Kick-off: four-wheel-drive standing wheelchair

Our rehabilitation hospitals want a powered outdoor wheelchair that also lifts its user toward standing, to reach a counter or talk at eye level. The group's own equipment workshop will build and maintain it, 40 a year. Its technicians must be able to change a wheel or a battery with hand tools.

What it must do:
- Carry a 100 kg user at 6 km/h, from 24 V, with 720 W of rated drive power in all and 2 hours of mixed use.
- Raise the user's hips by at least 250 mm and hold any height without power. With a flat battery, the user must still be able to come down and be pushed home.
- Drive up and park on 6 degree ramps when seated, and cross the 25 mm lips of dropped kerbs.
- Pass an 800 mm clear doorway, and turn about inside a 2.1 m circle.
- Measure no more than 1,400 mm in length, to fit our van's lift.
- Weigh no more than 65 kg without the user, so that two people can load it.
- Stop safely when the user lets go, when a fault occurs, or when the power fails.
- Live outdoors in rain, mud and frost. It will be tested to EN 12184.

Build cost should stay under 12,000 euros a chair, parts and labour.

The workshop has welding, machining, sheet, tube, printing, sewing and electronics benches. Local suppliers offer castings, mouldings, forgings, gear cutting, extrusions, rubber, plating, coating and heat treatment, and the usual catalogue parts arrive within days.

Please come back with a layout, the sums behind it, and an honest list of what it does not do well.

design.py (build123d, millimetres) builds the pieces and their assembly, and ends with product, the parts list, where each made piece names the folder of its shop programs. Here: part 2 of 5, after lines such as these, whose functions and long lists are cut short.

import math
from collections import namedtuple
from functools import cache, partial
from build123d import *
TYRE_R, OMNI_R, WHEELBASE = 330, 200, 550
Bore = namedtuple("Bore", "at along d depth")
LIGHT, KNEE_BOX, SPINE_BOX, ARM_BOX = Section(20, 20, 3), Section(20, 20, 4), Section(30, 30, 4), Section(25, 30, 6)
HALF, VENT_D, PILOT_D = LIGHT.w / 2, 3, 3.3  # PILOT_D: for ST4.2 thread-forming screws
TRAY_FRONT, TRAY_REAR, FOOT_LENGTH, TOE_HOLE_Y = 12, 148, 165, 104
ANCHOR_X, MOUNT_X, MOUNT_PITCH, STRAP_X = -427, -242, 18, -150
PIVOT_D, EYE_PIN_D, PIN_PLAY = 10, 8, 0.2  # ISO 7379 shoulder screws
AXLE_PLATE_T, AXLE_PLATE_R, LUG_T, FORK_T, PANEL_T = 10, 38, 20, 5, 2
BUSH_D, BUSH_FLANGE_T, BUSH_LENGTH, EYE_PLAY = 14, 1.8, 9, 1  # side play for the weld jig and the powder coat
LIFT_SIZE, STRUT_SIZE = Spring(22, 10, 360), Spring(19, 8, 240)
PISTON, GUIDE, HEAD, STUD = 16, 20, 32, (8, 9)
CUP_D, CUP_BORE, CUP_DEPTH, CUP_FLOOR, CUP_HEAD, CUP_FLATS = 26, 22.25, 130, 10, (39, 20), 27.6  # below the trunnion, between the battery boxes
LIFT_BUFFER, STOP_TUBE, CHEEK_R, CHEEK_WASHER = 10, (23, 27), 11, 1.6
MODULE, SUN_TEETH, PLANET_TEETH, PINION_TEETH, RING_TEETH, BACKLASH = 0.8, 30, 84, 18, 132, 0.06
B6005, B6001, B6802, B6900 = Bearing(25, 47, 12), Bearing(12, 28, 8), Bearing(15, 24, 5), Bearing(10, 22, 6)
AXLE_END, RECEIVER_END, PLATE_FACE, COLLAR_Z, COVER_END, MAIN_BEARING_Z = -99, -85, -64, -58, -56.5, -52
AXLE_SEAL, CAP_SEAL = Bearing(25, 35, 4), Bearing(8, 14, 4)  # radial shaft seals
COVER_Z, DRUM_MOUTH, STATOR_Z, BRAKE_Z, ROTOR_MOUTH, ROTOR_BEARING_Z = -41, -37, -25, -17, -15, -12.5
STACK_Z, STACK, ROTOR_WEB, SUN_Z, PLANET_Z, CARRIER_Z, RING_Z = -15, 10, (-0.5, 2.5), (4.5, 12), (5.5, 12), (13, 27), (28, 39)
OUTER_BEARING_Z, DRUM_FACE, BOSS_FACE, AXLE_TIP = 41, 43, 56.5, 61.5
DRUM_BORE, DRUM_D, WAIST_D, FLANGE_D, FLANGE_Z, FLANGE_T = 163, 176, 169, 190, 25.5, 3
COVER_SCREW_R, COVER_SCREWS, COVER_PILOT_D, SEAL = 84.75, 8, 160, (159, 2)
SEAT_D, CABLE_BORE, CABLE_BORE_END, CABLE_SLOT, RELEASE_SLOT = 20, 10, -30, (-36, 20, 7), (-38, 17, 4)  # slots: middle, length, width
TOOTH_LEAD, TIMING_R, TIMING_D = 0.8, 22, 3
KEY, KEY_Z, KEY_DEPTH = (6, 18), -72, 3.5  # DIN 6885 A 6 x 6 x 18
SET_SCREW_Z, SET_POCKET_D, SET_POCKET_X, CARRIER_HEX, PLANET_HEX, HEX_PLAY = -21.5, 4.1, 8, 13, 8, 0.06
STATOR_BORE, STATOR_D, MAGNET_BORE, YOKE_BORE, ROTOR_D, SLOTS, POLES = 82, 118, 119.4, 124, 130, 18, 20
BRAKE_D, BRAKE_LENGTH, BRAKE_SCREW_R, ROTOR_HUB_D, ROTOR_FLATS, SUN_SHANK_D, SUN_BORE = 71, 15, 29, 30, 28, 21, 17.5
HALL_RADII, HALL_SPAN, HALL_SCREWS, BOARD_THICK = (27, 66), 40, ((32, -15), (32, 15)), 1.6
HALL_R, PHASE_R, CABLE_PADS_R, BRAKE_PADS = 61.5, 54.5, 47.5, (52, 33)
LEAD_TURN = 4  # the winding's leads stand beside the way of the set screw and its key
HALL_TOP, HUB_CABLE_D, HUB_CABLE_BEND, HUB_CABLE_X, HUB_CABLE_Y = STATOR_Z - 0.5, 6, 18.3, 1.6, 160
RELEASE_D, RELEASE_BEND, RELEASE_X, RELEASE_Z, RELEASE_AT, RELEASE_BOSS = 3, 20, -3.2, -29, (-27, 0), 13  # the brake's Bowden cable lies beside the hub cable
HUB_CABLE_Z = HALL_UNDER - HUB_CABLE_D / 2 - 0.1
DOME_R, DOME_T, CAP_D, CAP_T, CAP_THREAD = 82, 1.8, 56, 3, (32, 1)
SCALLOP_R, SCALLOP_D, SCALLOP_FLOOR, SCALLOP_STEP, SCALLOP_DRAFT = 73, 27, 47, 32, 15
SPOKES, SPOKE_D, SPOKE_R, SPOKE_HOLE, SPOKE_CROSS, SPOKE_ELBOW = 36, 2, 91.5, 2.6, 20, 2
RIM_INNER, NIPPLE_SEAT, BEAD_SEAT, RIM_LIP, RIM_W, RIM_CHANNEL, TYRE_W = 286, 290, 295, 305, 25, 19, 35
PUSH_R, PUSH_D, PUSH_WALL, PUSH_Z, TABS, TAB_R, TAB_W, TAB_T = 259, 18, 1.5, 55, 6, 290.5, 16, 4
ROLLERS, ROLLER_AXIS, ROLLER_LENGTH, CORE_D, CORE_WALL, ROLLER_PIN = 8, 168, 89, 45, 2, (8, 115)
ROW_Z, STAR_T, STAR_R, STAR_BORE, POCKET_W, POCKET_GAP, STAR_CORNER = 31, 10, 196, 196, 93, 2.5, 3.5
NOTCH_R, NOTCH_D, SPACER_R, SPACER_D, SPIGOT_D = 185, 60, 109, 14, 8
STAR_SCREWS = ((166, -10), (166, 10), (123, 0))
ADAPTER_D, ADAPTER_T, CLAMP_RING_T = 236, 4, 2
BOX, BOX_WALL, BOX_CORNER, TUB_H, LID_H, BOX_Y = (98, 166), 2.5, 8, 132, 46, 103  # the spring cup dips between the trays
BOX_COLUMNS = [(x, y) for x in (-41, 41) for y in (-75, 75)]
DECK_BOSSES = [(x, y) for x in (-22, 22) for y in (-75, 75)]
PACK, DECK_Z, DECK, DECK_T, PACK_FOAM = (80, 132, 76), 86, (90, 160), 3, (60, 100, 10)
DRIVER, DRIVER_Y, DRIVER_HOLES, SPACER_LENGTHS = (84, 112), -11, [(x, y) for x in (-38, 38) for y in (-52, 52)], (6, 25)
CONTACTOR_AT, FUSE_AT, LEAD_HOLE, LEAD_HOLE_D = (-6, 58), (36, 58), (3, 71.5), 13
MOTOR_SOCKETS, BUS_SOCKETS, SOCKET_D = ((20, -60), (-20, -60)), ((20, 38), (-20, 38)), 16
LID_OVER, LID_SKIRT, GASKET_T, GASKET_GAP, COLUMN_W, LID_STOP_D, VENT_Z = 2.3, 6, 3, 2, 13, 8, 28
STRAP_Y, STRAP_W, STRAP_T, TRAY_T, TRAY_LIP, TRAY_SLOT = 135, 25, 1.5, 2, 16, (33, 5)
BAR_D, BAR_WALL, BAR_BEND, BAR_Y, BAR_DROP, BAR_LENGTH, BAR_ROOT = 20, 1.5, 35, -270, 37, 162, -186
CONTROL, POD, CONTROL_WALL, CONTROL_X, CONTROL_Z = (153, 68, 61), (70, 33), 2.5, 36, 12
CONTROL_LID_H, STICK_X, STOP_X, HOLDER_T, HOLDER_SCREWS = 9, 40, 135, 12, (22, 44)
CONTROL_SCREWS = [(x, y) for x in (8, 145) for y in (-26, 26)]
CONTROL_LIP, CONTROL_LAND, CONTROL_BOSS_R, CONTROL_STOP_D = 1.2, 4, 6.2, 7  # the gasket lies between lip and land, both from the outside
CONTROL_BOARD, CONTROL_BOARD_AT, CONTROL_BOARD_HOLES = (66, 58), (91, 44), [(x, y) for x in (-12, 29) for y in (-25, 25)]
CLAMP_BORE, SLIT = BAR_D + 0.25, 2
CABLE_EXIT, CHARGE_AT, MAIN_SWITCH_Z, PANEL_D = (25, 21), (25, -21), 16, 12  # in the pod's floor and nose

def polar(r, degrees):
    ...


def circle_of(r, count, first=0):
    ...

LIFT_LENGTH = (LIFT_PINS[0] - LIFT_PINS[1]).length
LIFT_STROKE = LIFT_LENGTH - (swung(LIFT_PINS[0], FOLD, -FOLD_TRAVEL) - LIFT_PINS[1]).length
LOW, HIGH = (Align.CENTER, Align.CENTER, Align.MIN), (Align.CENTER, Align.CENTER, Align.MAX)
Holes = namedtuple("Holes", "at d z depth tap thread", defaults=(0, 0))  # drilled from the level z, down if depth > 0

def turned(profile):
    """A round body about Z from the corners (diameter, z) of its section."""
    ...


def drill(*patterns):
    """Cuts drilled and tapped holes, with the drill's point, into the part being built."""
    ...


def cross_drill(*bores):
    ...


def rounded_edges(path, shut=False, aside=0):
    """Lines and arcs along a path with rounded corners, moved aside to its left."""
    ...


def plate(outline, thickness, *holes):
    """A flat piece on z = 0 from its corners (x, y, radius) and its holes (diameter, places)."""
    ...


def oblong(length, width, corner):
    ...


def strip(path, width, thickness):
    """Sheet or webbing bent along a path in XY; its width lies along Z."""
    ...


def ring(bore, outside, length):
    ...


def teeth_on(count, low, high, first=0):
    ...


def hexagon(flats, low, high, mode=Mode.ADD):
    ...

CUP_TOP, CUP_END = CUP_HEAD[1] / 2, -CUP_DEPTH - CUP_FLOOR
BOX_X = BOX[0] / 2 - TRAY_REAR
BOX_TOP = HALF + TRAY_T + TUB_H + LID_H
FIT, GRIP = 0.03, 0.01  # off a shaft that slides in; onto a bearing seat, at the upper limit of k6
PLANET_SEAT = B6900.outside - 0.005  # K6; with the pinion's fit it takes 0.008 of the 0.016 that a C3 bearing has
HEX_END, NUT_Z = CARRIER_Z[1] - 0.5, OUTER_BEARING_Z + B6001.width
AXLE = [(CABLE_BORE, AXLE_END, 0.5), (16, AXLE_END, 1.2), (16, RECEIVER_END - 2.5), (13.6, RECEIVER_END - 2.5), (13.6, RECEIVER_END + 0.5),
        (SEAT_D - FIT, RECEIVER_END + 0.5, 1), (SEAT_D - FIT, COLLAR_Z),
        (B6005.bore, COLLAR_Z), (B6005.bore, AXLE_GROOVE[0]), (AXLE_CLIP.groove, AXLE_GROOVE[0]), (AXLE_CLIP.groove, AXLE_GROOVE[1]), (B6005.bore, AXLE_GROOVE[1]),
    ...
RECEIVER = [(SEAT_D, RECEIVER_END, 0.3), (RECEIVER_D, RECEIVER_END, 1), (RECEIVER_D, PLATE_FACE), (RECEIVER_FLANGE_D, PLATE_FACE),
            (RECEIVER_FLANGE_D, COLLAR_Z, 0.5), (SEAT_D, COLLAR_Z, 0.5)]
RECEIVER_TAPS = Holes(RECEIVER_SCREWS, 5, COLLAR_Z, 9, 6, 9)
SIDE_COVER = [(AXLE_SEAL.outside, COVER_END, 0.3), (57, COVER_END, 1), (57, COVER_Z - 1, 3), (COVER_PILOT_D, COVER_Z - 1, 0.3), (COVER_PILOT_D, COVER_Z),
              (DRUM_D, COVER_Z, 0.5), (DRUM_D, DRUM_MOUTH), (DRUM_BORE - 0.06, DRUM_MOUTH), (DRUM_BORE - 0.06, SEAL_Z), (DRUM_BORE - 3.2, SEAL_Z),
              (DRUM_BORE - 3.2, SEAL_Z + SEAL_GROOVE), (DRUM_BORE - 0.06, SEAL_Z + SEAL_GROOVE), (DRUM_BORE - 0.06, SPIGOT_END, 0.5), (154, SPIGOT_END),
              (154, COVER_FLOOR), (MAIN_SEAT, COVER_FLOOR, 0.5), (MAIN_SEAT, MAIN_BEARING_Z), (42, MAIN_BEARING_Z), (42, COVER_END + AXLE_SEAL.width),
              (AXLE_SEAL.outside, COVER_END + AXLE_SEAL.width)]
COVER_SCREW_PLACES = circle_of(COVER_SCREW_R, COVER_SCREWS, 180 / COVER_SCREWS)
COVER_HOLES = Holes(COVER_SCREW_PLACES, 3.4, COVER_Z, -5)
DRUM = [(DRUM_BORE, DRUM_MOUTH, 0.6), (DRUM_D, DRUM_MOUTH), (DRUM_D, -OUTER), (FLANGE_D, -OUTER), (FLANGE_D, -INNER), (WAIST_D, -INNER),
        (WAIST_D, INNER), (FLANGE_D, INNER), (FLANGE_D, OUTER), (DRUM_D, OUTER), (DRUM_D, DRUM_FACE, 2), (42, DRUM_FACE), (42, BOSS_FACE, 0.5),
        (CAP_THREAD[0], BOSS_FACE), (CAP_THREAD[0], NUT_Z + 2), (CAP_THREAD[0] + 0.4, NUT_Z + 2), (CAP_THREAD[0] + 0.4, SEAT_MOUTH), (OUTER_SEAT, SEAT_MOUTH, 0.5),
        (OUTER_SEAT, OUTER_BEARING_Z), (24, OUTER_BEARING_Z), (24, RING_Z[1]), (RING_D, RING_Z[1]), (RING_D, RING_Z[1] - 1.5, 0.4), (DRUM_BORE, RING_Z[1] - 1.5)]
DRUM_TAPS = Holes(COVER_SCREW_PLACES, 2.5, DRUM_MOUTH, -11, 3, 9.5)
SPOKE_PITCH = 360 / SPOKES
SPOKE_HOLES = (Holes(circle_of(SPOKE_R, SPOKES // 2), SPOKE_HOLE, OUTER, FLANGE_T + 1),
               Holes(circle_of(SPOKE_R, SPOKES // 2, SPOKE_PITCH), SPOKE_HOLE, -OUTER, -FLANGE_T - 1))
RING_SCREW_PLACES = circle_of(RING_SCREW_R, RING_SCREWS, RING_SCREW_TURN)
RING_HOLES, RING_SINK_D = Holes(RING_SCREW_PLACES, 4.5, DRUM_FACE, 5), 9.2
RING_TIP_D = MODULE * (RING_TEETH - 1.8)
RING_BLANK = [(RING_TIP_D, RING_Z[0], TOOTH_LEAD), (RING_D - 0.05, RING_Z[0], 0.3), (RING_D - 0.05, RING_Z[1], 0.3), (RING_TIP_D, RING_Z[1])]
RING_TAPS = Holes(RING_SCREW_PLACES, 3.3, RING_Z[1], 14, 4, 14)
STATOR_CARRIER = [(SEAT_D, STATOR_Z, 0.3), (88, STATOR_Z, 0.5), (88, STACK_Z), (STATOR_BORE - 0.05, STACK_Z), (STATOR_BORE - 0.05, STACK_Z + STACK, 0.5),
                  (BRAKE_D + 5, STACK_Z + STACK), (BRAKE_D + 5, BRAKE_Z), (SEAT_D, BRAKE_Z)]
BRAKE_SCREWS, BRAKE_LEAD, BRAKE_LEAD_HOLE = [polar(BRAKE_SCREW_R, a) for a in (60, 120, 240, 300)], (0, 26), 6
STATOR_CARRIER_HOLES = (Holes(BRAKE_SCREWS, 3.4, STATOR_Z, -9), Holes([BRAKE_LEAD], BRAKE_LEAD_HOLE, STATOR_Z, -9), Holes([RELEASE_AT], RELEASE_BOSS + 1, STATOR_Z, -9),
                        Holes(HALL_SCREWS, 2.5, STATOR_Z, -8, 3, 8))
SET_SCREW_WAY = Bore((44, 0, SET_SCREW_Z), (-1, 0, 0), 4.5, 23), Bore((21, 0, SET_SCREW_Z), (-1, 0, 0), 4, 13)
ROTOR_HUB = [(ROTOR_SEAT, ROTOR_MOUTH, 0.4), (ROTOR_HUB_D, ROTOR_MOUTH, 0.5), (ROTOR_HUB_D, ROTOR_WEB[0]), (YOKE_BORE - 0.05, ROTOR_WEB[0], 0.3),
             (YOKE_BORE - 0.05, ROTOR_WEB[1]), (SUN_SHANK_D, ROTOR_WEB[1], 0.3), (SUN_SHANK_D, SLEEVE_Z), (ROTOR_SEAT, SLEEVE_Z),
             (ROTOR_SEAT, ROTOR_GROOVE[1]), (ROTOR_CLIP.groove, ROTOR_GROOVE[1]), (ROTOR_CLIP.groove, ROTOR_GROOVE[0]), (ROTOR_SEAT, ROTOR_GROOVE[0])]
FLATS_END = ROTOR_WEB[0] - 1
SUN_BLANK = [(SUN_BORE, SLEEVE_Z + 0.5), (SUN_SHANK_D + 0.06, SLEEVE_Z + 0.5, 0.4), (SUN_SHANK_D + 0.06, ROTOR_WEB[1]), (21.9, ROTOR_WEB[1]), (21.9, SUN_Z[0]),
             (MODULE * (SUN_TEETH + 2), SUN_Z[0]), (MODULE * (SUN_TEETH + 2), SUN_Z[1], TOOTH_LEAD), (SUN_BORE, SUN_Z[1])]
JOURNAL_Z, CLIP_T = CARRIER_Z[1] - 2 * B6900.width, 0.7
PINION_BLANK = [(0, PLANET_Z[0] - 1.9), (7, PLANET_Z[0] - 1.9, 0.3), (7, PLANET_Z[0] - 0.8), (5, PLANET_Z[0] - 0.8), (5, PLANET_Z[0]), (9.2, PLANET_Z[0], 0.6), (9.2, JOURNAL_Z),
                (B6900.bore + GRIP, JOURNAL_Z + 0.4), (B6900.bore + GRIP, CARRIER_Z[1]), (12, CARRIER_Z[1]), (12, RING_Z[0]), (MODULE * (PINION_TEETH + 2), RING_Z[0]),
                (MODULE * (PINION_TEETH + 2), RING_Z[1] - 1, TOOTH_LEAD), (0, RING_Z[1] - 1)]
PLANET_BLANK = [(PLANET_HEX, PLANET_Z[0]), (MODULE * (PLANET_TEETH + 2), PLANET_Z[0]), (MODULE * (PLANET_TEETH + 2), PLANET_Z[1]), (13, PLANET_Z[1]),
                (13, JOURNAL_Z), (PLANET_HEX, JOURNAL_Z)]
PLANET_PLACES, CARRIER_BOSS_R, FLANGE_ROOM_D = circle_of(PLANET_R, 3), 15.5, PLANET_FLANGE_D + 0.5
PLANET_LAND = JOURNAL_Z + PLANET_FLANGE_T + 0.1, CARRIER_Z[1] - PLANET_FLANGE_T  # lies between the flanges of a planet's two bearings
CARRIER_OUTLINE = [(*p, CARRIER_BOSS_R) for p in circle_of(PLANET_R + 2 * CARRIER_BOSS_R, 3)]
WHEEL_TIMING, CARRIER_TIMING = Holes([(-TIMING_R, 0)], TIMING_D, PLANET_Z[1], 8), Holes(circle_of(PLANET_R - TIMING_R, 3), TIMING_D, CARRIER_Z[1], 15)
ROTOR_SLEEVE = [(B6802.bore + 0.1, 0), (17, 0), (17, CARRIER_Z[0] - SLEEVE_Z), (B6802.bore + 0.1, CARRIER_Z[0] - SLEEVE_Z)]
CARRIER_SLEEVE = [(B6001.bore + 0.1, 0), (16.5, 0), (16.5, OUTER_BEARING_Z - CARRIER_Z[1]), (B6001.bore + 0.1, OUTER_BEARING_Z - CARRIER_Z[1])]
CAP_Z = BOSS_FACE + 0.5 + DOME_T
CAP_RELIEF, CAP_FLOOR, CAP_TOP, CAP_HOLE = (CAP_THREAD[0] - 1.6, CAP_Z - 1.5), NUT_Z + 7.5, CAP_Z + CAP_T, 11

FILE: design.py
CAP = [(24, NUT_Z), (30, NUT_Z, 0.3), (30, NUT_Z + 2.5), (CAP_THREAD[0], NUT_Z + 2.5, 0.7), (CAP_THREAD[0], CAP_RELIEF[1]), CAP_RELIEF, (CAP_RELIEF[0], CAP_Z), (CAP_D, CAP_Z),
       (CAP_D, CAP_TOP, 1.5), (CAP_SEAL.outside, CAP_TOP, 0.3), (CAP_SEAL.outside, CAP_TOP - CAP_SEAL.width), (CAP_HOLE, CAP_TOP - CAP_SEAL.width), (CAP_HOLE, CAP_FLOOR), (24, CAP_FLOOR)]
SCALLOPS = [polar(SCALLOP_R, 120 * group + SCALLOP_STEP * k) for group in range(3) for k in (-1, 0, 1)]


def axle_slot(x, depth, z, length, width, mode=Mode.ADD):
    with BuildSketch(Plane.YZ.offset(x)) as slot:
        with Locations((0, z)):
            SlotOverall(length, width, rotation=90)
    extrude(slot.sketch, amount=depth, mode=mode)


def make_hub_axle():
    """Fixed. The key takes the reaction torque to the receiver, the hexagon takes it from the planet carrier, the pocket from the stator's set screw."""
    with BuildPart() as axle:
        add(turned(AXLE))
        axle_slot(SEAT_D / 2 - KEY_DEPTH, SEAT_D, KEY_Z, KEY[1], KEY[0], Mode.SUBTRACT)
        axle_slot(0, SEAT_D, *CABLE_SLOT, Mode.SUBTRACT)
        axle_slot(0, -SEAT_D, *RELEASE_SLOT, Mode.SUBTRACT)
        cross_drill(Bore((SET_POCKET_X, 0, SET_SCREW_Z), (1, 0, 0), SET_POCKET_D, SEAT_D))
        with BuildSketch(Plane.XY.offset(CARRIER_Z[0] - 0.5)):
            Circle(B6802.bore)
            RegularPolygon((CARRIER_HEX - HEX_PLAY) / 2, 6, major_radius=False, mode=Mode.SUBTRACT)
        extrude(amount=HEX_END - CARRIER_Z[0] + 0.5, mode=Mode.SUBTRACT)
    return axle.part


KEYWAY_TO = SEAT_D / 2 + 2.8


def make_axle_receiver():
    with BuildPart() as receiver:
        add(turned(RECEIVER))
        drill(RECEIVER_TAPS)
        with Locations((KEYWAY_TO / 2, 0, RECEIVER_END)):
            Box(KEYWAY_TO, KEY[0] + FIT, COLLAR_Z - RECEIVER_END, align=LOW, mode=Mode.SUBTRACT)
    return receiver.part


def make_hub_side_cover():
    with BuildPart() as cover:
        add(turned(SIDE_COVER))
        drill(COVER_HOLES)
    return cover.part


def make_hub_drum():
    with BuildPart() as drum:
        add(turned(DRUM))
        drill(DRUM_TAPS, *SPOKE_HOLES, RING_HOLES)
        with Locations(*[(x, y, DRUM_FACE) for x, y in RING_SCREW_PLACES]):
            Cone(0, RING_SINK_D / 2, RING_SINK_D / 2, align=HIGH, mode=Mode.SUBTRACT)
    return drum.part


def ring_gaps():
    """The broach's outline: a gap of the ring gear lies on +x."""
    # Straight flanks, within 0.02 of the involute
    pitch, corners = MODULE * RING_TEETH / 2, []
    for k in range(RING_TEETH):
        for side, r in ((-1, RING_TIP_D / 2), (-1, pitch + 1.25 * MODULE), (1, pitch + 1.25 * MODULE), (1, RING_TIP_D / 2)):
            half = (math.pi * MODULE / 2 + BACKLASH + 0.04) / 2 - (r - pitch) * math.tan(math.radians(20))
            corners.append(polar(r, 360 * k / RING_TEETH + side * math.degrees(half / pitch)))
    return corners


def make_ring_gear():
    with BuildPart() as gear:
        add(turned([(RING_TIP_D - 1, RING_Z[0], TOOTH_LEAD + 0.5), *RING_BLANK[1:-1], (RING_TIP_D - 1, RING_Z[1])]))
        with BuildSketch(Plane.XY.offset(RING_Z[0])):
            Polygon(*ring_gaps(), align=None)
        extrude(amount=RING_Z[1] - RING_Z[0], mode=Mode.SUBTRACT)
        drill(RING_TAPS)
    return gear.part


def make_stator_carrier():
    with BuildPart() as carrier:
        add(turned(STATOR_CARRIER))
        drill(*STATOR_CARRIER_HOLES)
        cross_drill(*SET_SCREW_WAY)
    return carrier.part


def make_rotor_hub():
    """The two flats drive the brake disc. Web and yoke make a shut cup over the brake, which keeps the gears' grease from it."""
    with BuildPart() as hub:
        add(turned(ROTOR_HUB))
        with Locations(*[(0, side * (ROTOR_FLATS / 2 + 2), FLATS_END) for side in (-1, 1)]):
            Box(ROTOR_HUB_D, 4, 20, align=HIGH, mode=Mode.SUBTRACT)
    return hub.part


def lead_in(teeth, z):
    """Chamfers the ends of teeth that go into mesh unseen."""
    tip = MODULE * (teeth + 2)
    add(turned([(tip - 2 * TOOTH_LEAD, z), (tip + 2, z), (tip + 2, z - TOOTH_LEAD - 1)]), mode=Mode.SUBTRACT)


def make_sun_gear():
    with BuildPart() as sun:
        add(turned([*SUN_BLANK[:5], (SUN_BORE, SUN_Z[0])]))
        add(teeth_on(SUN_TEETH, *SUN_Z))
        lead_in(SUN_TEETH, SUN_Z[1])
        Cylinder(SUN_BORE / 2, 4 * SUN_Z[1], mode=Mode.SUBTRACT)
    return sun.part


def make_planet_pinion():
    with BuildPart() as pinion:
        add(turned([*PINION_BLANK[:11], (0, RING_Z[0])]))
        add(teeth_on(PINION_TEETH, RING_Z[0], RING_Z[1] - 1))
        lead_in(PINION_TEETH, RING_Z[1] - 1)
        with BuildSketch(Plane.XY.offset(PLANET_Z[0])):
            Circle(B6900.bore)
            RegularPolygon((PLANET_HEX - HEX_PLAY) / 2, 6, major_radius=False, mode=Mode.SUBTRACT)
        extrude(amount=JOURNAL_Z - PLANET_Z[0], mode=Mode.SUBTRACT)
    return pinion.part


def make_planet_wheel():
    with BuildPart() as wheel:
        add(teeth_on(PLANET_TEETH, *PLANET_Z))
        with Locations((0, 0, PLANET_Z[1])):
            Cylinder(PLANET_BLANK[3][0] / 2, JOURNAL_Z - PLANET_Z[1], align=LOW)
        hexagon(PLANET_HEX, PLANET_Z[0], JOURNAL_Z, Mode.SUBTRACT)
        drill(WHEEL_TIMING)
    return wheel.part


def make_planet_carrier():
    (back, front), (low, high) = CARRIER_Z, PLANET_LAND
    bore = turned([(0, back), (FLANGE_ROOM_D, back), (FLANGE_ROOM_D, low), (PLANET_SEAT, low, 0.4), (PLANET_SEAT, high, 0.4), (FLANGE_ROOM_D, high), (FLANGE_ROOM_D, front), (0, front)])
    with BuildPart() as carrier:
        with Locations((0, 0, back)):
            add(plate(CARRIER_OUTLINE, front - back))
        with Locations(*PLANET_PLACES):
            add(bore, mode=Mode.SUBTRACT)
        hexagon(CARRIER_HEX, *CARRIER_Z, Mode.SUBTRACT)
        drill(CARRIER_TIMING)
    return carrier.part


def make_rotor_sleeve():
    return turned(ROTOR_SLEEVE)


def make_carrier_sleeve():
    return turned(CARRIER_SLEEVE)


def dome(inset=0, skirt=0):
    """The hub cover's outer form with its nine finger scallops, or with an inset the form inside it."""
    top, rim = CAP_Z - inset, DRUM_FACE + 0.6
    with BuildPart() as form:
        with BuildSketch(Plane.XZ):
            with BuildLine():
                crown = TangentArc((CAP_D / 2, top), (68 - inset * 0.3, top - 5.5 + inset * 0.05), tangent=(1, 0))
                edge = TangentArc(crown @ 1, (DOME_R - inset * 1.15, rim), tangent=crown % 1)
                Polyline(edge @ 1, *[(DOME_R - inset * 1.15 + skirt * 0.3, rim - skirt)] * bool(skirt), (0, rim - skirt), (0, top), crown @ 0)
            make_face()
        revolve(axis=Axis.Z)
        with BuildPart(mode=Mode.PRIVATE) as scallop:
            foot = SCALLOP_D / 2 + inset * math.tan(math.radians(45 - SCALLOP_DRAFT / 2))
            Cone(foot, foot + 20 * math.tan(math.radians(SCALLOP_DRAFT)), 20, align=LOW)
            fillet(scallop.edges().sort_by(Axis.Z)[0], 3 + inset)
        with Locations(*[(x, y, SCALLOP_FLOOR - inset) for x, y in SCALLOPS]):
            add(scallop.part, mode=Mode.SUBTRACT)
        if not inset:
            floor_lips = form.edges().filter_by(GeomType.CIRCLE).filter_by_position(Axis.Z, SCALLOP_FLOOR - 0.01, SCALLOP_FLOOR + 0.01).filter_by(lambda e: e.radius > SCALLOP_R)
            fillet(form.edges().filter_by(GeomType.BSPLINE) + floor_lips, DOME_T)
    return form.part


DOME_HOLE = CAP_THREAD[0] + 1


def make_hub_cover():
    with BuildPart() as cover:
        add(dome())
        add(dome(DOME_T), mode=Mode.SUBTRACT)
        Cylinder(DOME_HOLE / 2, 4 * CAP_Z, mode=Mode.SUBTRACT)
    return cover.part


def make_hub_cap():
    return turned(CAP)


PHASE_PADS = [(polar(CABLE_PADS_R, 8 * k), polar(PHASE_R, LEAD_TURN + k * 360 / SLOTS)) for k in (-1, 0, 1)]  # for the cable's core, and for the winding's lead


def make_hall_board():
    with BuildPart() as board:
        with BuildSketch():
            with BuildLine():
                inner, outer = (CenterArc((0, 0), r, -HALL_SPAN, 2 * HALL_SPAN) for r in HALL_RADII)
                for end in (0, 1):
                    Line(inner @ end, outer @ end)
            make_face()
            with Locations(*HALL_SCREWS):
                Circle(1.6, mode=Mode.SUBTRACT)
            with Locations(*[at for pair in PHASE_PADS for at in pair]):
                Circle(2.15 / 2, mode=Mode.SUBTRACT)
        extrude(amount=BOARD_THICK, dir=(0, 0, 1))
    return board.part


def make_motor_stator():
    """Frameless kit: 18 wound teeth; front and rear differ in their winding only."""
    with BuildPart() as stator:
        with BuildSketch(Plane.XY.offset(STACK_Z)):
            Circle(STATOR_D / 2)
            Circle(STATOR_BORE / 2, mode=Mode.SUBTRACT)
            with PolarLocations(STATOR_D / 2 - 5, SLOTS, 180 / SLOTS):
                Rectangle(16, 2, mode=Mode.SUBTRACT)
        extrude(amount=STACK)
        with Locations((0, 0, STACK_Z + STACK / 2)):
            with PolarLocations(51, SLOTS):
                Box(10, 13, STACK + 6)
    return stator.part


def make_motor_rotor():
    """Frameless kit: a steel yoke with 20 magnets, which overhang the stack toward the Hall sensors."""
    low = STATOR_Z + 3
    with BuildPart() as rotor:
        with BuildSketch(Plane.XY.offset(low)):
            Circle(YOKE_BORE / 2 + 1)
            Circle(MAGNET_BORE / 2, mode=Mode.SUBTRACT)
            with PolarLocations(MAGNET_BORE / 2, POLES):
                Rectangle(4, 2, mode=Mode.SUBTRACT)
        extrude(amount=ROTOR_WEB[0] - low)
        with Locations((0, 0, low)):
            add(ring(YOKE_BORE, ROTOR_D, ROTOR_WEB[1] - low))
    return rotor.part


BRAKE_DISC_Z, BRAKE_DISC_T = BRAKE_Z + 10.5, 2.5


def make_brake_magnet():
    """Coil housing with armature, three pillars and the end plate; springs close it without power, and a Bowden cable pulls it open by a lever in the boss."""
    with BuildPart() as brake:
        with Locations((0, 0, BRAKE_Z)):
            add(ring(ROTOR_HUB_D + 4, BRAKE_D, BRAKE_DISC_Z - BRAKE_Z - 0.1))
            with PolarLocations(BRAKE_D / 2 - 3.5, 3):
                Cylinder(3, BRAKE_LENGTH, align=LOW)
        with Locations((0, 0, BRAKE_DISC_Z + BRAKE_DISC_T + 0.1)):
            add(ring(ROTOR_HUB_D + 8, BRAKE_D, BRAKE_Z + BRAKE_LENGTH - BRAKE_DISC_Z - BRAKE_DISC_T - 0.1))
        with Locations((*RELEASE_AT, BRAKE_Z)):
            Cylinder(RELEASE_BOSS / 2, BRAKE_Z - RELEASE_Z + 4, align=HIGH)
        cross_drill(Bore((*RELEASE_AT, RELEASE_Z), FORE, RELEASE_D + 0.5, RELEASE_BOSS / 2))
        drill(Holes(BRAKE_SCREWS, 3, BRAKE_Z, -8))
    return brake.part


def make_brake_disc():
    with BuildPart() as disc:
        with BuildSketch(Plane.XY.offset(BRAKE_DISC_Z)):
            Circle(28)
            with BuildSketch(mode=Mode.SUBTRACT):
                Circle(ROTOR_HUB_D / 2 + 0.04)
                Rectangle(2 * ROTOR_HUB_D, ROTOR_FLATS + 0.08, mode=Mode.INTERSECT)
        extrude(amount=BRAKE_DISC_T)
        chamfer(disc.faces().sort_by(Axis.Z)[-1].inner_wires()[0].edges(), 0.8)
    return disc.part


def make_cable_potting():
    """Silicone round the hub cable and the brake's Bowden cable, where they bend out through the axle's slots."""
    reach, (z, length, _) = B6005.bore / 2 - 1, RELEASE_SLOT
    with BuildPart() as potting:
        axle_slot(0, reach, *CABLE_SLOT)
        axle_slot(0, -reach, *RELEASE_SLOT)
        with Locations((0, 0, z)):
            Cylinder(CABLE_BORE / 2, length - 2)
        for d, bend, x, level in ((HUB_CABLE_D, HUB_CABLE_BEND, HUB_CABLE_X + HUB_CABLE_BEND, HUB_CABLE_Z), (RELEASE_D, RELEASE_BEND, RELEASE_X - RELEASE_BEND, RELEASE_Z)):
            with Locations((x, 0, level - bend)):
                Torus(bend, d / 2 + 0.05, rotation=(90, 0, 0), mode=Mode.SUBTRACT)
    return potting.part


def make_shaft_seal(size):
    """Its lip is drawn 0.1 into the shaft."""
    bore, outside, width = size
    return turned([(bore + 1, 0), (outside + 0.1, 0, 0.3), (outside + 0.1, width), (outside - 2, width), (outside - 2, 1), (bore + 2.5, 1), (bore + 1.5, 3), (bore - 0.2, 3), (bore - 0.2, 2.5)])


def make_axle_key():
    with BuildPart() as key:
        with BuildSketch():
            SlotOverall(KEY[1], KEY[0])
        extrude(amount=KEY[0])
    return key.part


def make_cover_seal():
    with BuildPart() as seal:
        Torus(sum(SEAL) / 2 + 0.4, SEAL[1] / 2)
    return seal.part


# ================================================================ front wheel
NIPPLE_LENGTH = 12


def spoke_run(side):
    """A spoke that leaves its flange on the outer (1) or inner (-1) face: its reach in plan, its slope and its length to the nipple's seat."""
    reach = math.dist(polar(SPOKE_R, 0), polar(NIPPLE_SEAT, SPOKE_CROSS))
    rise, slope = FLANGE_T / 2 - 0.3, 0
    for _ in range(4):
        x, z = SPOKE_ELBOW * (1 + math.sin(slope)), rise + SPOKE_ELBOW * math.cos(slope)
        slope = math.atan2(z + side * FLANGE_Z, reach - x)
    return reach, math.degrees(slope), math.hypot(z + side * FLANGE_Z, reach - x), rise


def spoke(side):
    """J-bend spoke: its head lies under the flange, which is centred on z = 0."""
    _, slope, length, rise = spoke_run(side)
    with BuildPart() as wire:
        with BuildLine(Plane.XZ) as path:
            Line((0, -FLANGE_T / 2), (0, rise))
            elbow = CenterArc((SPOKE_ELBOW, rise), SPOKE_ELBOW, 180, -90 - slope)
            PolarLine(elbow @ 1, length + 1, -slope)
        with BuildSketch(Plane.XY.offset(-FLANGE_T / 2)):
            Circle(SPOKE_D / 2)
        sweep(path=path.line)
        with Locations((0, 0, -FLANGE_T / 2)):
            Cylinder(SPOKE_D, 1.2, align=HIGH)
    return wire.part


def lacing():
    """One cross: each spoke's side, its place in the flange, and its nipple's seat with z along the spoke."""
    laced = []
    for k in range(SPOKES):
        flange, side = (1, -1)[k % 2], (1, -1)[k // 2 % 2]
        hub = Vector(*polar(SPOKE_R, k * SPOKE_PITCH), flange * FLANGE_Z)
        rim = Vector(*polar(NIPPLE_SEAT, k * SPOKE_PITCH + side * SPOKE_CROSS))
        at = Plane(origin=hub, x_dir=(rim.X - hub.X, rim.Y - hub.Y, 0), z_dir=(0, 0, flange * side)).location
        laced.append((side, at, at * spoke_end(side)))
    return laced


def spoke_end(side):
    reach, slope, _, _ = spoke_run(side)
    return Pos(reach, 0, -side * FLANGE_Z) * Rot(0, 90 + slope, 0)


def make_outer_spoke():
    return spoke(1)


def make_inner_spoke():
    return spoke(-1)


def make_spoke_nipple():
    return turned([(SPOKE_D, 2 - NIPPLE_LENGTH), (4, 2 - NIPPLE_LENGTH), (4, 0), (6.5, 0), (6.5, 2, 0.8), (SPOKE_D, 2)])


TAB_ANGLES = [SPOKE_PITCH / 2 + 360 * k / TABS for k in range(TABS)]
VALVE_ANGLE = 3.5 * SPOKE_PITCH


def make_front_rim():
    """ISO 5775 bead seat 590, drilled for 36 nipples, the valve and six push rim screws."""
    half = [(2 * RIM_INNER, RIM_W / 2, 1), (2 * RIM_LIP, RIM_W / 2), (2 * RIM_LIP, RIM_CHANNEL / 2), (2 * BEAD_SEAT, RIM_CHANNEL / 2)]
    hole = turned([(0, -8), (4.3, -8), (4.3, 0), (8, 0), (8, 8), (0, 8)])
    with BuildPart() as rim:
        add(turned(half + [(c[0], -c[1], *c[2:]) for c in reversed(half)]))
        with Locations(*[seat for _, _, seat in lacing()]):
            add(hole, mode=Mode.SUBTRACT)
        drill(Holes([polar(TAB_R, a) for a in TAB_ANGLES], 5, RIM_W / 2, 10))
        cross_drill(Bore((*polar(RIM_INNER - 1, VALVE_ANGLE), 0), (*polar(1, VALVE_ANGLE), 0), 8.5, 12))
    return rim.part


def casing(inset):
    """The tyre's section from bead to bead, or with an inset its inside."""
    bead, belly = RIM_CHANNEL / 2 - inset, TYRE_W / 2 - inset
    with BuildSketch(Plane.XZ) as section:
        with BuildLine():
            Polyline((RIM_LIP + inset / 2, bead), (BEAD_SEAT, bead), (BEAD_SEAT, -bead), (RIM_LIP + inset / 2, -bead))
            crown = ThreePointArc((TYRE_R - 13, belly), (TYRE_R - inset, 0), (TYRE_R - 13, -belly))
            for end, side in ((0, 1), (1, -1)):
                ThreePointArc(crown @ end, (RIM_LIP + 3.5 + inset / 2, side * (belly - 2)), (RIM_LIP + inset / 2, side * bead))
        make_face()
    return section.sketch


def make_front_tyre():
    with BuildPart() as tyre:
        revolve(casing(0), axis=Axis.Z)
        revolve(casing(3), axis=Axis.Z, mode=Mode.SUBTRACT)
    return tyre.part


def make_inner_tube():
    with BuildPart() as tube:
        revolve(casing(3), axis=Axis.Z)
        with Locations(Plane(origin=(*polar(BEAD_SEAT + 2, VALVE_ANGLE), 0), z_dir=(*polar(-1, VALVE_ANGLE), 0))):
            Cylinder(4, 32, align=LOW)  # Schrader valve
    return tube.part


def make_push_rim():
    with BuildPart() as hoop:
        Torus(PUSH_R, PUSH_D / 2)
        Torus(PUSH_R, PUSH_D / 2 - PUSH_WALL, mode=Mode.SUBTRACT)
    return hoop.part


def tab_path():
    level, knee = (RIM_W + TAB_T) / 2, TAB_R - 17
    share = 1 - PUSH_D / 2 / math.hypot(knee - PUSH_R, PUSH_Z - level)
    return [(TAB_R + 7, level), (knee, level, 1.5 * TAB_T), (knee + (PUSH_R - knee) * share, level + (PUSH_Z - level) * share)]


TAB_HOLE = Bore((TAB_R, RIM_W / 2, 0), (0, 1, 0), 5.5, TAB_T)


def make_push_rim_tab():
    with BuildPart() as tab:
        add(strip(tab_path(), TAB_W, TAB_T))
        cross_drill(TAB_HOLE)
    return tab.part


# ================================================================ omni wheel
ROLLER_STEP = 360 / ROLLERS
SPACER_PLACES = circle_of(SPACER_R, ROLLERS, ROLLER_STEP / 2)
STAR_SPIGOTS = circle_of(SPACER_R, 2 * ROLLERS)
STAR_SCREW_PLACES = [tuple(Vector(*p).rotate(Axis.Z, k * ROLLER_STEP))[:2] for k in range(ROLLERS) for p in STAR_SCREWS]
CORE_BORE, BUSH_SEAT, BUSH_FACE = CORE_D - 2 * CORE_WALL, 41.6, POCKET_W / 2 - 0.3 - ROLLER_LENGTH / 2
CORE_END = [(CORE_BORE, ROLLER_LENGTH / 2 - 9), (BUSH_SEAT, ROLLER_LENGTH / 2 - 9), (BUSH_SEAT, ROLLER_LENGTH / 2, 0.3), (CORE_D, ROLLER_LENGTH / 2)]
ROLLER_CORE = CORE_END + [(c[0], -c[1], *c[2:]) for c in reversed(CORE_END)]
ROLLER_BUSH = [(ROLLER_PIN[0] + 0.2, -8), (BUSH_SEAT + 0.1, -8, 0.6), (BUSH_SEAT + 0.1, 0), (CORE_D - 1, 0), (CORE_D - 1, 1), (14, 1), (14, BUSH_FACE), (ROLLER_PIN[0] + 0.2, BUSH_FACE, 0.3)]
SPACER_END, SPACER_THREAD = ROW_Z + STAR_T - 0.1, (5, 11, 14)  # thread size, its depth and the drill's
ROW_SPACER = [(0, -SPACER_END), (SPIGOT_D - 0.1, -SPACER_END, 0.5), (SPIGOT_D - 0.1, STAR_T - ROW_Z), (SPACER_D, STAR_T - ROW_Z), (SPACER_D, ROW_Z - STAR_T),
              (SPIGOT_D - 0.1, ROW_Z - STAR_T), (SPIGOT_D - 0.1, SPACER_END, 0.5), (0, SPACER_END)]


def roller_radius(z):
    """The barrel follows the wheel's circle."""
    return math.sqrt(OMNI_R ** 2 - z ** 2) - ROLLER_AXIS


@cache
def star_outline():
    """Eight fishtailed arms, one on +x, with a roller's pocket between each two."""
    floor = [(ROLLER_AXIS - roller_radius(y) - POCKET_GAP, y) for y in (-POCKET_W / 2, 0, POCKET_W / 2)]
    with BuildSketch() as pocket:
        with BuildLine():
            ThreePointArc(*floor)
            Polyline(floor[0], (OMNI_R + 10, floor[0][1]), (OMNI_R + 10, floor[2][1]), floor[2])
        make_face()
    with BuildSketch() as star:
        Circle(STAR_R)
        with PolarLocations(0, ROLLERS, ROLLER_STEP / 2):
            add(pocket.sketch, mode=Mode.SUBTRACT)
        fillet(star.vertices(), STAR_CORNER)
        with PolarLocations(NOTCH_R + NOTCH_D / 2, ROLLERS):
            Circle(NOTCH_D / 2, mode=Mode.SUBTRACT)
        Circle(STAR_BORE / 2, mode=Mode.SUBTRACT)
    return star.sketch


def star_plate(screw_hole):
    """Half of a row; the grooves in its top face take the roller pins."""
    d, length = ROLLER_PIN
    with BuildPart() as groove:
        with BuildSketch():
            SlotOverall(length + d, d, rotation=90)
            split(bisect_by=Plane.YZ)
        revolve(axis=Axis.Y)
    with BuildPart() as star:
        extrude(star_outline(), amount=STAR_T, dir=(0, 0, 1))
        drill(Holes(STAR_SPIGOTS, SPIGOT_D, STAR_T, STAR_T + 1), Holes(STAR_SCREW_PLACES, screw_hole, STAR_T, STAR_T + 1))
        with Locations((0, 0, STAR_T)):
            with PolarLocations(ROLLER_AXIS, ROLLERS, ROLLER_STEP / 2):
                add(groove.part, mode=Mode.SUBTRACT)
    return star.part


def make_star_face_plate():
    return star_plate(4.5)


def make_star_back_plate():
    return star_plate(PILOT_D)


def roller_barrel(bore):
    half = ROLLER_LENGTH / 2
    with BuildPart() as barrel:
        with BuildSketch(Plane.XZ) as section:
            with BuildLine():
                crown = ThreePointArc(*[(roller_radius(z), z) for z in (-half, 0, half)])
                Polyline(crown @ 0, (bore / 2, -half), (bore / 2, half), crown @ 1)
            make_face()
            fillet(section.vertices().group_by(Axis.X)[-1], 2)
        revolve(axis=Axis.Z)
    return barrel.part


def make_roller_tyre():
    return roller_barrel(CORE_D)


def make_roller_core():
    return turned(ROLLER_CORE)


def make_roller_bush():
    return turned(ROLLER_BUSH)


def make_roller_pin():
    with BuildPart() as pin:
        Cylinder(ROLLER_PIN[0] / 2, ROLLER_PIN[1])
    return pin.part


def make_row_spacer():
    d, thread, depth = SPACER_THREAD
    with BuildPart() as spacer:
        add(turned(ROW_SPACER))
        drill(*[Holes([(0, 0)], 4.2, side * SPACER_END, side * depth, d, thread) for side in (-1, 1)])
    return spacer.part


def flat_ring(bore, thickness, *holes):
    with BuildPart() as flat:
        with BuildSketch():
            Circle(ADAPTER_D / 2)
            Circle(bore / 2, mode=Mode.SUBTRACT)
            for d, places in holes:
                with Locations(*places):
                    Circle(d / 2, mode=Mode.SUBTRACT)
        extrude(amount=thickness)
    return flat.part


def make_adapter_ring():
    return flat_ring(COVER_PILOT_D + 0.3, ADAPTER_T, (5.5, SPACER_PLACES), (3.6, COVER_SCREW_PLACES))


def make_clamp_ring():
    return flat_ring(STAR_BORE, CLAMP_RING_T, (5.5, SPACER_PLACES))


# ================================================================ battery boxes
TRAY_X = (-TRAY_REAR + 3, HALF - 4)
TRAY_HALF = BOX[1] / 2 + 0.5 + TRAY_T / 2
TRAY_PATH = [(-TRAY_HALF, TRAY_LIP), (-TRAY_HALF, TRAY_T / 2, 1.5 * TRAY_T), (TRAY_HALF, TRAY_T / 2, 1.5 * TRAY_T), (TRAY_HALF, TRAY_LIP)]
TRAY_SLOTS = [(side * (STRAP_Y - BOX_Y), BOX_X + BOX[0] / 2 + 1 - sum(TRAY_X) / 2) for side in (-1, 1)]


def make_battery_tray():
    """A channel along Z; the strap passes through one of its two slots."""
    with BuildPart() as tray:
        add(strip(TRAY_PATH, TRAY_X[1] - TRAY_X[0], TRAY_T))
        with BuildSketch(Plane.XZ):
            with Locations(*TRAY_SLOTS):
                SlotOverall(*TRAY_SLOT)
        extrude(amount=-TRAY_T, mode=Mode.SUBTRACT)
    return tray.part


def box_outline(inset=0):
    return oblong(BOX[0] - 2 * inset, BOX[1] - 2 * inset, BOX_CORNER - inset)


def make_battery_box():
    with BuildPart() as tub:
        add(plate(box_outline(), TUB_H))
        chamfer(tub.edges().group_by(Axis.Z)[0], 1.8)
        with Locations((0, 0, BOX_WALL)):
            add(plate(box_outline(BOX_WALL), TUB_H), mode=Mode.SUBTRACT)
        for places, height in ((BOX_COLUMNS, TUB_H), (DECK_BOSSES, DECK_Z)):
            with BuildSketch(Plane.XY.offset(BOX_WALL)):
                with Locations(*places):
                    RectangleRounded(COLUMN_W, COLUMN_W, 3.2)
            extrude(amount=height - BOX_WALL)
            drill(Holes(places, PILOT_D, height, 16))
        with Locations((0, 0, BOX_WALL)):  # ribs that locate the pack
            with GridLocations(PACK[0] + 7.4, 80, 2, 2):
                Box(7, 3, PACK[2] / 2, align=LOW)
            with GridLocations(1, PACK[1] + 15.4, 1, 2):
                Box(3, 15, PACK[2] / 2, align=LOW)
    return tub.part


def rim_sketch(outside):
    """The top of the box's wall and of its four columns, with its outer edge moved outward."""
    with BuildSketch() as rim:
        RectangleRounded(BOX[0] - 2 * BOX_WALL, BOX[1] - 2 * BOX_WALL, BOX_CORNER - BOX_WALL)
        with Locations(*[(x + math.copysign(4, x), y + math.copysign(4, y)) for x, y in BOX_COLUMNS]):
            RectangleRounded(COLUMN_W + 8, COLUMN_W + 8, 3.2, mode=Mode.SUBTRACT)
    with BuildSketch() as land:
        RectangleRounded(BOX[0] + 2 * outside, BOX[1] + 2 * outside, BOX_CORNER + outside)
        add(rim.sketch, mode=Mode.SUBTRACT)
    return land.sketch


def make_lid_gasket():
    """Closed-cell foam, squeezed by a third; the screws pass through it, outside the sealed room."""
    with BuildPart() as gasket:
        with BuildSketch():
            add(rim_sketch(0))
            with Locations(*BOX_COLUMNS):
                Circle(LID_STOP_D / 2 + 0.2, mode=Mode.SUBTRACT)
        extrude(amount=GASKET_T)
    return gasket.part

VENT = Bore((0, BOX[1] / 2 + LID_OVER, VENT_Z), (0, -1, 0), 4, BOX_WALL)
WELL_FLOOR = GASKET_GAP + 2.5


def make_battery_lid():
    """A skirt sheds water past the gasket, four stops set its squeeze, and the screws' wells drain outward."""
    with BuildPart() as lid:
        with Locations((0, 0, -LID_SKIRT)):
            add(plate(box_outline(-LID_OVER), LID_H + LID_SKIRT))
        chamfer(lid.edges().group_by(Axis.Z)[-1], 2)
        with Locations((0, 0, GASKET_GAP)):
            add(plate(box_outline(BOX_WALL - LID_OVER), LID_H - BOX_WALL - GASKET_GAP), mode=Mode.SUBTRACT)
            add(extrude(rim_sketch(0.3), amount=3, mode=Mode.PRIVATE))
        with Locations((0, 0, -LID_SKIRT)):
            add(plate(box_outline(-0.3), LID_SKIRT + GASKET_GAP), mode=Mode.SUBTRACT)
        with BuildSketch(Plane.XY.offset(GASKET_GAP)):
            with Locations(*[(x + math.copysign(4, x), y + math.copysign(4, y)) for x, y in BOX_COLUMNS]):
                RectangleRounded(COLUMN_W + 8, COLUMN_W + 8, 3.2)
            RectangleRounded(*BOX, BOX_CORNER, mode=Mode.INTERSECT)
        extrude(amount=LID_H - BOX_WALL - GASKET_GAP)
        with Locations(*BOX_COLUMNS):
            Cylinder(LID_STOP_D / 2, GASKET_GAP, align=LOW)
        drill(Holes(BOX_COLUMNS, 4.6, LID_H, LID_H + 1), Holes([*MOTOR_SOCKETS, *BUS_SOCKETS], SOCKET_D + 0.4, LID_H, 4))
        with Locations(*[(x, y, WELL_FLOOR) for x, y in BOX_COLUMNS]):
            Cylinder(4.4, LID_H, align=LOW, mode=Mode.SUBTRACT)
        cross_drill(VENT, *[Bore((x, y, WELL_FLOOR + 2), (0, y, 0), 3, 12) for x, y in BOX_COLUMNS])
    return lid.part


SPACER_TAPS = [(x, y + DRIVER_Y) for x, y in DRIVER_HOLES]


def make_driver_deck():
    x, y = DECK[0] / 2, DECK[1] / 2
    quarter = [(x, y - 12.5, 2), (x - 12, y - 12.5, 2), (x - 12, y, 2)]
    outline = [(sx * a, sy * b, r) for sx, sy in ((1, 1), (-1, 1), (-1, -1), (1, -1)) for a, b, r in quarter[::sx * sy]]
    return plate(outline, DECK_T, (4.5, DECK_BOSSES), (3, SPACER_TAPS + [CONTACTOR_AT, FUSE_AT]), (LEAD_HOLE_D, [LEAD_HOLE]))


def make_pack_foam():
    return plate(oblong(*PACK_FOAM[:2], 5), PACK_FOAM[2])


def make_driver_board():
    return plate(oblong(*DRIVER, 2), BOARD_THICK, (3.2, DRIVER_HOLES))


def make_battery_pack():
    return plate(oblong(*PACK[:2], 6), PACK[2])


def make_battery_strap():
    """Hook-and-loop cinch strap round the box and the tray's rear tube."""
    def loop(out):
        x0, x1, z0, z1 = -TRAY_REAR - out, BOX[0] - TRAY_REAR + out, -HALF - out, BOX_TOP + out
        skirt = BOX_TOP - LID_H - LID_SKIRT - 1
        return [(x0, z0, 1 + out), (x0 + LIGHT.w + 6, z0, 10 + out), (x1, HALF - 4 - out, 2 + out), (x1 + LID_OVER, skirt, 40 + out), (x1 + LID_OVER, z1, 2 + out),
                (x0 - LID_OVER, z1, 2 + out), (x0 - LID_OVER, skirt, 40 + out)]

    with BuildPart() as strap:
        add(plate(loop(STRAP_T), STRAP_W))
        add(plate(loop(0), STRAP_W), mode=Mode.SUBTRACT)
    return strap.part


def tabbed_block(size, offset, blades):
    """A plug-in part with a screw tab at the origin and blade terminals on top."""
    with BuildPart() as unit:
        Box(12, 12, 2, align=LOW)
        Cylinder(1.7, 4, mode=Mode.SUBTRACT)
        with Locations((offset, 0, 0)):
            Box(*size, align=LOW)
            with Locations(*[(x, y, size[2]) for x, y in blades]):
                Box(0.8, 6.3, 10, align=LOW)
    return unit.part


def make_contactor():
    return tabbed_block((24, 18, 24), -17, ((-8, 0), (8, 0), (0, -4.5), (0, 4.5)))


def make_fuse_holder():
    return tabbed_block((24, 14, 22), -17, ((-8, 0), (0, 0), (8, 0)))


def make_panel_socket():
    """M16 circular socket; its flange lies on z = 0."""
    with BuildPart() as socket:
        add(turned([(0, -15), (13, -15), (13, -9), (SOCKET_D, -9), (SOCKET_D, 0), (21, 0), (21, 2.5), (SOCKET_D, 2.5), (SOCKET_D, 9), (12, 9), (12, 1), (0, 1)]))
    return socket.part


def make_cable_plug():
    return turned([(0, 2), (11.8, 2), (11.8, 9), (SOCKET_D, 9), (SOCKET_D, 3), (19, 3), (19, 13, 1), (16, 13), (16, 27), (9, 36), (0, 36)])


def make_vent_membrane():
    with BuildPart() as membrane:
        Cylinder(6, 0.3, align=LOW)
    return membrane.part


# ================================================================ hand control
BAR_PATH = [(0, BAR_ROOT), (0, BAR_Y, BAR_BEND), (BAR_LENGTH, BAR_Y)]
BLOCK_TOP, BLOCK_FOOT, CLAMP_SCREW_Y = BAR_DROP - HALF, -28, -19
BLOCK_OUTLINE = [(-15, BLOCK_TOP, 2), (-15, BLOCK_FOOT, 4), (15, BLOCK_FOOT, 4), (15, BLOCK_TOP, 2)]
HOLDER_TOP = CONTROL_Z + HOLDER_SCREWS[1] + 8
HOLDER_OUTLINE = [(-15, HOLDER_TOP, 8), (-15, BLOCK_FOOT + 2, 5), (15, BLOCK_FOOT + 2, 5), (15, HOLDER_TOP, 8)]
SHELL_H = CONTROL[2] - CONTROL_LID_H


def make_control_bar():
    with BuildPart() as bar:
        with BuildSketch(Plane.XZ.offset(-BAR_ROOT)):
            Circle(BAR_D / 2)
            Circle(BAR_D / 2 - BAR_WALL, mode=Mode.SUBTRACT)
        sweep(path=Wire(rounded_edges(BAR_PATH)[0]))
    return bar.part


def clamp_bores(thickness):
    """The screw across a clamp's slit: clear on one side, tapped M6 on the other."""
    return Bore((-15, CLAMP_SCREW_Y, thickness / 2), (1, 0, 0), 6.6, 15), Bore((15, CLAMP_SCREW_Y, thickness / 2), (-1, 0, 0), 6, 15)


def split_clamp(outline, thickness, *holes):
    with BuildPart() as clamp:
        add(plate(outline, thickness, (CLAMP_BORE, [(0, 0)]), *holes))
        Box(SLIT, 40, 2 * thickness, align=(Align.CENTER, Align.MAX, Align.CENTER), mode=Mode.SUBTRACT)
        cross_drill(*clamp_bores(thickness))
    return clamp.part


BLOCK_TAPS = [Bore((x, BLOCK_TOP, LUG_T / 2), (0, -1, 0), 5, 12) for x in (-MOUNT_PITCH / 2, MOUNT_PITCH / 2)]


def make_bar_clamp():
    with BuildPart() as clamp:
        add(split_clamp(BLOCK_OUTLINE, LUG_T))
        for tap in BLOCK_TAPS:
            cross_drill(tap, tap._replace(d=4.2, depth=tap.depth + 3))
    return clamp.part


def make_control_holder():
    return split_clamp(HOLDER_OUTLINE, HOLDER_T, (4.5, [(0, CONTROL_Z + z) for z in HOLDER_SCREWS]))


def control_outline(length, nose, inset=0):
    half = CONTROL[1] / 2 - inset
    return [(inset, -half, 9 - inset), (length - inset, -half, nose - inset), (length - inset, half, nose - inset), (inset, half, 9 - inset)]


CONTROL_BOARD_SCREWS = [(x + CONTROL_BOARD_AT[0], y) for x, y in CONTROL_BOARD_HOLES]


def make_control_shell():
    """A pod for the joystick under a flat deck for the board; the gasket lies in a rebate, and the lip and four stops set its squeeze."""
    wall, rebate = CONTROL_WALL, SHELL_H - GASKET_GAP
    with BuildPart() as room:
        with Locations((0, 0, POD[1] + wall)):
            add(plate(control_outline(CONTROL[0], 9, wall), rebate - 2 - POD[1] - wall))
        chamfer(room.edges().group_by(Axis.Z)[-1], CONTROL_LAND - wall)
        extrude(room.faces().sort_by(Axis.Z)[-1], amount=SHELL_H)
    with BuildPart() as shell:
        add(plate(control_outline(POD[0], 26), POD[1]))
        chamfer(shell.edges().group_by(Axis.Z)[0], 2)
        with Locations((0, 0, POD[1])):
            add(plate(control_outline(CONTROL[0], 9), SHELL_H - POD[1]))
        with Locations((0, 0, wall)):
            add(plate(control_outline(POD[0], 26, wall), POD[1]), mode=Mode.SUBTRACT)
        add(room.part, mode=Mode.SUBTRACT)
        with Locations((9, 0, wall)):
            Box(16, 14, SHELL_H - wall, align=LOW)
        for x, y in CONTROL_SCREWS:
            floor = wall if x < POD[0] else POD[1] + wall
            with Locations((x, y, floor)):
                Cylinder(CONTROL_BOSS_R, SHELL_H - floor, align=LOW)
        with Locations((0, 0, rebate)):
            add(plate(control_outline(CONTROL[0], 9, CONTROL_LIP), GASKET_GAP), mode=Mode.SUBTRACT)
            with Locations(*CONTROL_SCREWS):
                Cylinder(CONTROL_STOP_D / 2, GASKET_GAP, align=LOW)
        with Locations(*[(x, y, POD[1] + wall) for x, y in CONTROL_BOARD_SCREWS]):
            Cylinder(3.6, CONTROL_BOARD_AT[1] - POD[1] - wall, align=LOW)
        drill(Holes(CONTROL_SCREWS, 2.3, SHELL_H, 11), Holes(CONTROL_BOARD_SCREWS, 2.3, CONTROL_BOARD_AT[1], 8.5), Holes([CABLE_EXIT, CHARGE_AT], PANEL_D + 0.4, 0, -3))
        cross_drill(*[Bore((0, 0, z), (1, 0, 0), PILOT_D, 15) for z in HOLDER_SCREWS], Bore((POD[0], 0, MAIN_SWITCH_Z), (-1, 0, 0), PANEL_D + 0.4, wall + 1))
    return shell.part


def make_control_gasket():
    """Closed-cell foam, squeezed by a third."""
    with BuildPart() as gasket:
        add(plate(control_outline(CONTROL[0], 9, CONTROL_LIP + 0.2), GASKET_T))
        add(plate(control_outline(CONTROL[0], 9, CONTROL_LAND), GASKET_T), mode=Mode.SUBTRACT)
        with Locations(*CONTROL_SCREWS):
            Cylinder(CONTROL_BOSS_R, GASKET_T, align=LOW)
            Cylinder(CONTROL_STOP_D / 2 + 0.2, GASKET_T, align=LOW, mode=Mode.SUBTRACT)
        add(plate(control_outline(CONTROL[0], 9, CONTROL_LIP + 0.2), GASKET_T), mode=Mode.INTERSECT)
    return gasket.part


KEYPAD, KEYPAD_X, KEYPAD_TAIL_X, STICK_HOLE, STOP_HOLE = (52, 48), 92, 111, 22, 12
LID_CHEEK, LID_CHEEK_T = ((86, 144), 7), 4  # two wedges guard the keys and the stop button


def make_control_lid():
    wall = CONTROL_WALL
    with BuildPart() as lid:
        add(plate(control_outline(CONTROL[0], 9), CONTROL_LID_H))
        chamfer(lid.edges().group_by(Axis.Z)[-1], 2)
        (start, end), rise = LID_CHEEK
        for side in (-1, 1):
            with BuildSketch(Plane.XZ.offset(side * CONTROL[1] / 2)):
                Polygon((start, CONTROL_LID_H - 2), (end, CONTROL_LID_H - 2), (end, CONTROL_LID_H + rise), (start, CONTROL_LID_H), align=None)
            extrude(amount=-side * LID_CHEEK_T)
        add(plate(control_outline(CONTROL[0], 9, CONTROL_LAND), CONTROL_LID_H - wall), mode=Mode.SUBTRACT)
        with Locations(*CONTROL_SCREWS):
            Cylinder(CONTROL_BOSS_R, CONTROL_LID_H - wall, align=LOW)
        drill(Holes(CONTROL_SCREWS, 3.3, CONTROL_LID_H, CONTROL_LID_H + 1), Holes([(STICK_X, 0)], STICK_HOLE + 0.4, CONTROL_LID_H, 4), Holes([(STOP_X, 0)], STOP_HOLE + 0.4, CONTROL_LID_H, 4))
        with Locations(*[(x, y, 3) for x, y in CONTROL_SCREWS]):
            Cylinder(3.2, CONTROL_LID_H, align=LOW, mode=Mode.SUBTRACT)
        with Locations((KEYPAD_TAIL_X, 0, CONTROL_LID_H)):  # for the keypad's tail
            Box(3, 14, 10, mode=Mode.SUBTRACT)
    return lid.part


def make_control_board():
    return plate(oblong(*CONTROL_BOARD, 2), BOARD_THICK, (3.2, CONTROL_BOARD_HOLES))


def make_keypad():
    """Membrane keys for lift, four-wheel drive, faster and slower; five lamps show the weaker pack's charge, and flash for a fault."""
    with BuildPart() as keypad:
        add(plate(oblong(*KEYPAD, 5), 0.8))
        with GridLocations(24, 22, 2, 2):
            Cylinder(7, 1.5, align=LOW)
        with Locations((KEYPAD[0] / 2 - 3.5, 0)):
            with GridLocations(1, 5, 1, 5):
                Cylinder(1.5, 1.2, align=LOW)
    return keypad.part


STICK_PIVOT = -6


def make_joystick_base():
    with BuildPart() as base:
        add(turned([(0, -30), (20, -30), (20, -12), (STICK_HOLE, -12), (STICK_HOLE, 0), (28, 0), (28, 2, 1), (16, 2), (6, STICK_PIVOT), (0, STICK_PIVOT)]))
        with Locations((0, 0, STICK_PIVOT)):
            Sphere(5.05, mode=Mode.SUBTRACT)
    return base.part


def make_joystick_knob():
    with BuildPart() as knob:
        add(turned([(0, STICK_PIVOT), (4, STICK_PIVOT), (4, 5), (12, 6), (17, 9), (17, 11, 1), (0, 10)]))
        with Locations((0, 0, STICK_PIVOT)):
            Sphere(5)
    return knob.part


def make_stop_button():
    return turned([(0, -20), (10, -20), (10, -9), (STOP_HOLE, -9), (STOP_HOLE, 0), (16, 0), (16, 2), (20, 2), (20, 6, 2), (0, 6)])


def make_main_switch():
    return turned([(0, -18), (10, -18), (10, -9), (PANEL_D, -9), (PANEL_D, 0), (15, 0), (15, 1.5), (9, 1.5), (9, 3, 0.5), (0, 3)])


def make_charge_socket():
    return turned([(0, -14), (10, -14), (10, -9), (PANEL_D, -9), (PANEL_D, 0), (16, 0), (16, 2), (PANEL_D, 2), (PANEL_D, 8), (9, 8), (9, 1), (0, 1)])


def make_charge_cap():
    return turned([(0, 8), (PANEL_D, 8), (PANEL_D, 2.5), (15, 2.5), (15, 10, 0.8), (0, 10)])


def make_star_knob():
    with BuildPart() as knob:
        add(turned([(0, -28), (6, -28, 0.6), (6, 0), (12, 0), (12, 8), (26, 10), (26, 18, 2), (0, 18)]))
        with Locations((0, 0, 8)):
            with PolarLocations(15, 5):
                Cylinder(5.5, 10, align=LOW, mode=Mode.SUBTRACT)
    return knob.part


# ================================================================ gas springs, levers and lamp
def spring_tube(size):
    """The cylinder with its end stud; the separating piston isn't drawn."""
    (d, rod, body), (stud, run) = size, STUD
    return turned([(0, -run), (stud, -run, 0.6), (stud, 0), (d, 0, 1), (d, body, 1), (rod + 0.1, body), (rod + 0.1, body - GUIDE), (d - 2.5, body - GUIDE), (d - 2.5, 8), (0, 8)])


def spring_rod(size, drawn_in, length, eye_width):
    """Piston, rod and the release head that takes the Bowden cable; the eye's pin lies along Y."""
    top = size.body - GUIDE - drawn_in
    with BuildPart() as piston:
        add(turned([(0, top - PISTON), (size.d - 2.6, top - PISTON), (size.d - 2.6, top), (size.rod, top), (size.rod, length - HEAD), (0, length - HEAD)]))
        with Locations((0, 0, length - HEAD)):
            Box(14, 16, HEAD - 9, align=LOW)
            Box(12, min(eye_width, 16), HEAD - 5, align=LOW)
        with Locations((0, 0, length)):
            Cylinder(8, eye_width, rotation=(90, 0, 0))
            Cylinder(EYE_PIN_D / 2 + 0.05, SPINE_BOX.w, rotation=(90, 0, 0), mode=Mode.SUBTRACT)
    return piston.part


def make_lift_spring_tube():
    return spring_tube(LIFT_SIZE)


def make_lift_spring_rod():
    """Its steel tube covers the rod, and lands on the buffer when seated, with 11 mm of stroke to spare."""
    (bore, outside), length = STOP_TUBE, CUP_DEPTH + LIFT_LENGTH
    mouth, top = CUP_DEPTH + CUP_TOP + LIFT_BUFFER + LIFT_STROKE, length - HEAD
    with BuildPart() as rod:
        add(spring_rod(LIFT_SIZE, 0, length, SPINE_BOX.w - EYE_PLAY))
        add(turned([(bore, mouth), (outside, mouth), (outside, top, 3), (0, top), (0, top - 6), (bore, top - 6)]))
    return rod.part


def make_back_strut_tube():
    return spring_tube(STRUT_SIZE)
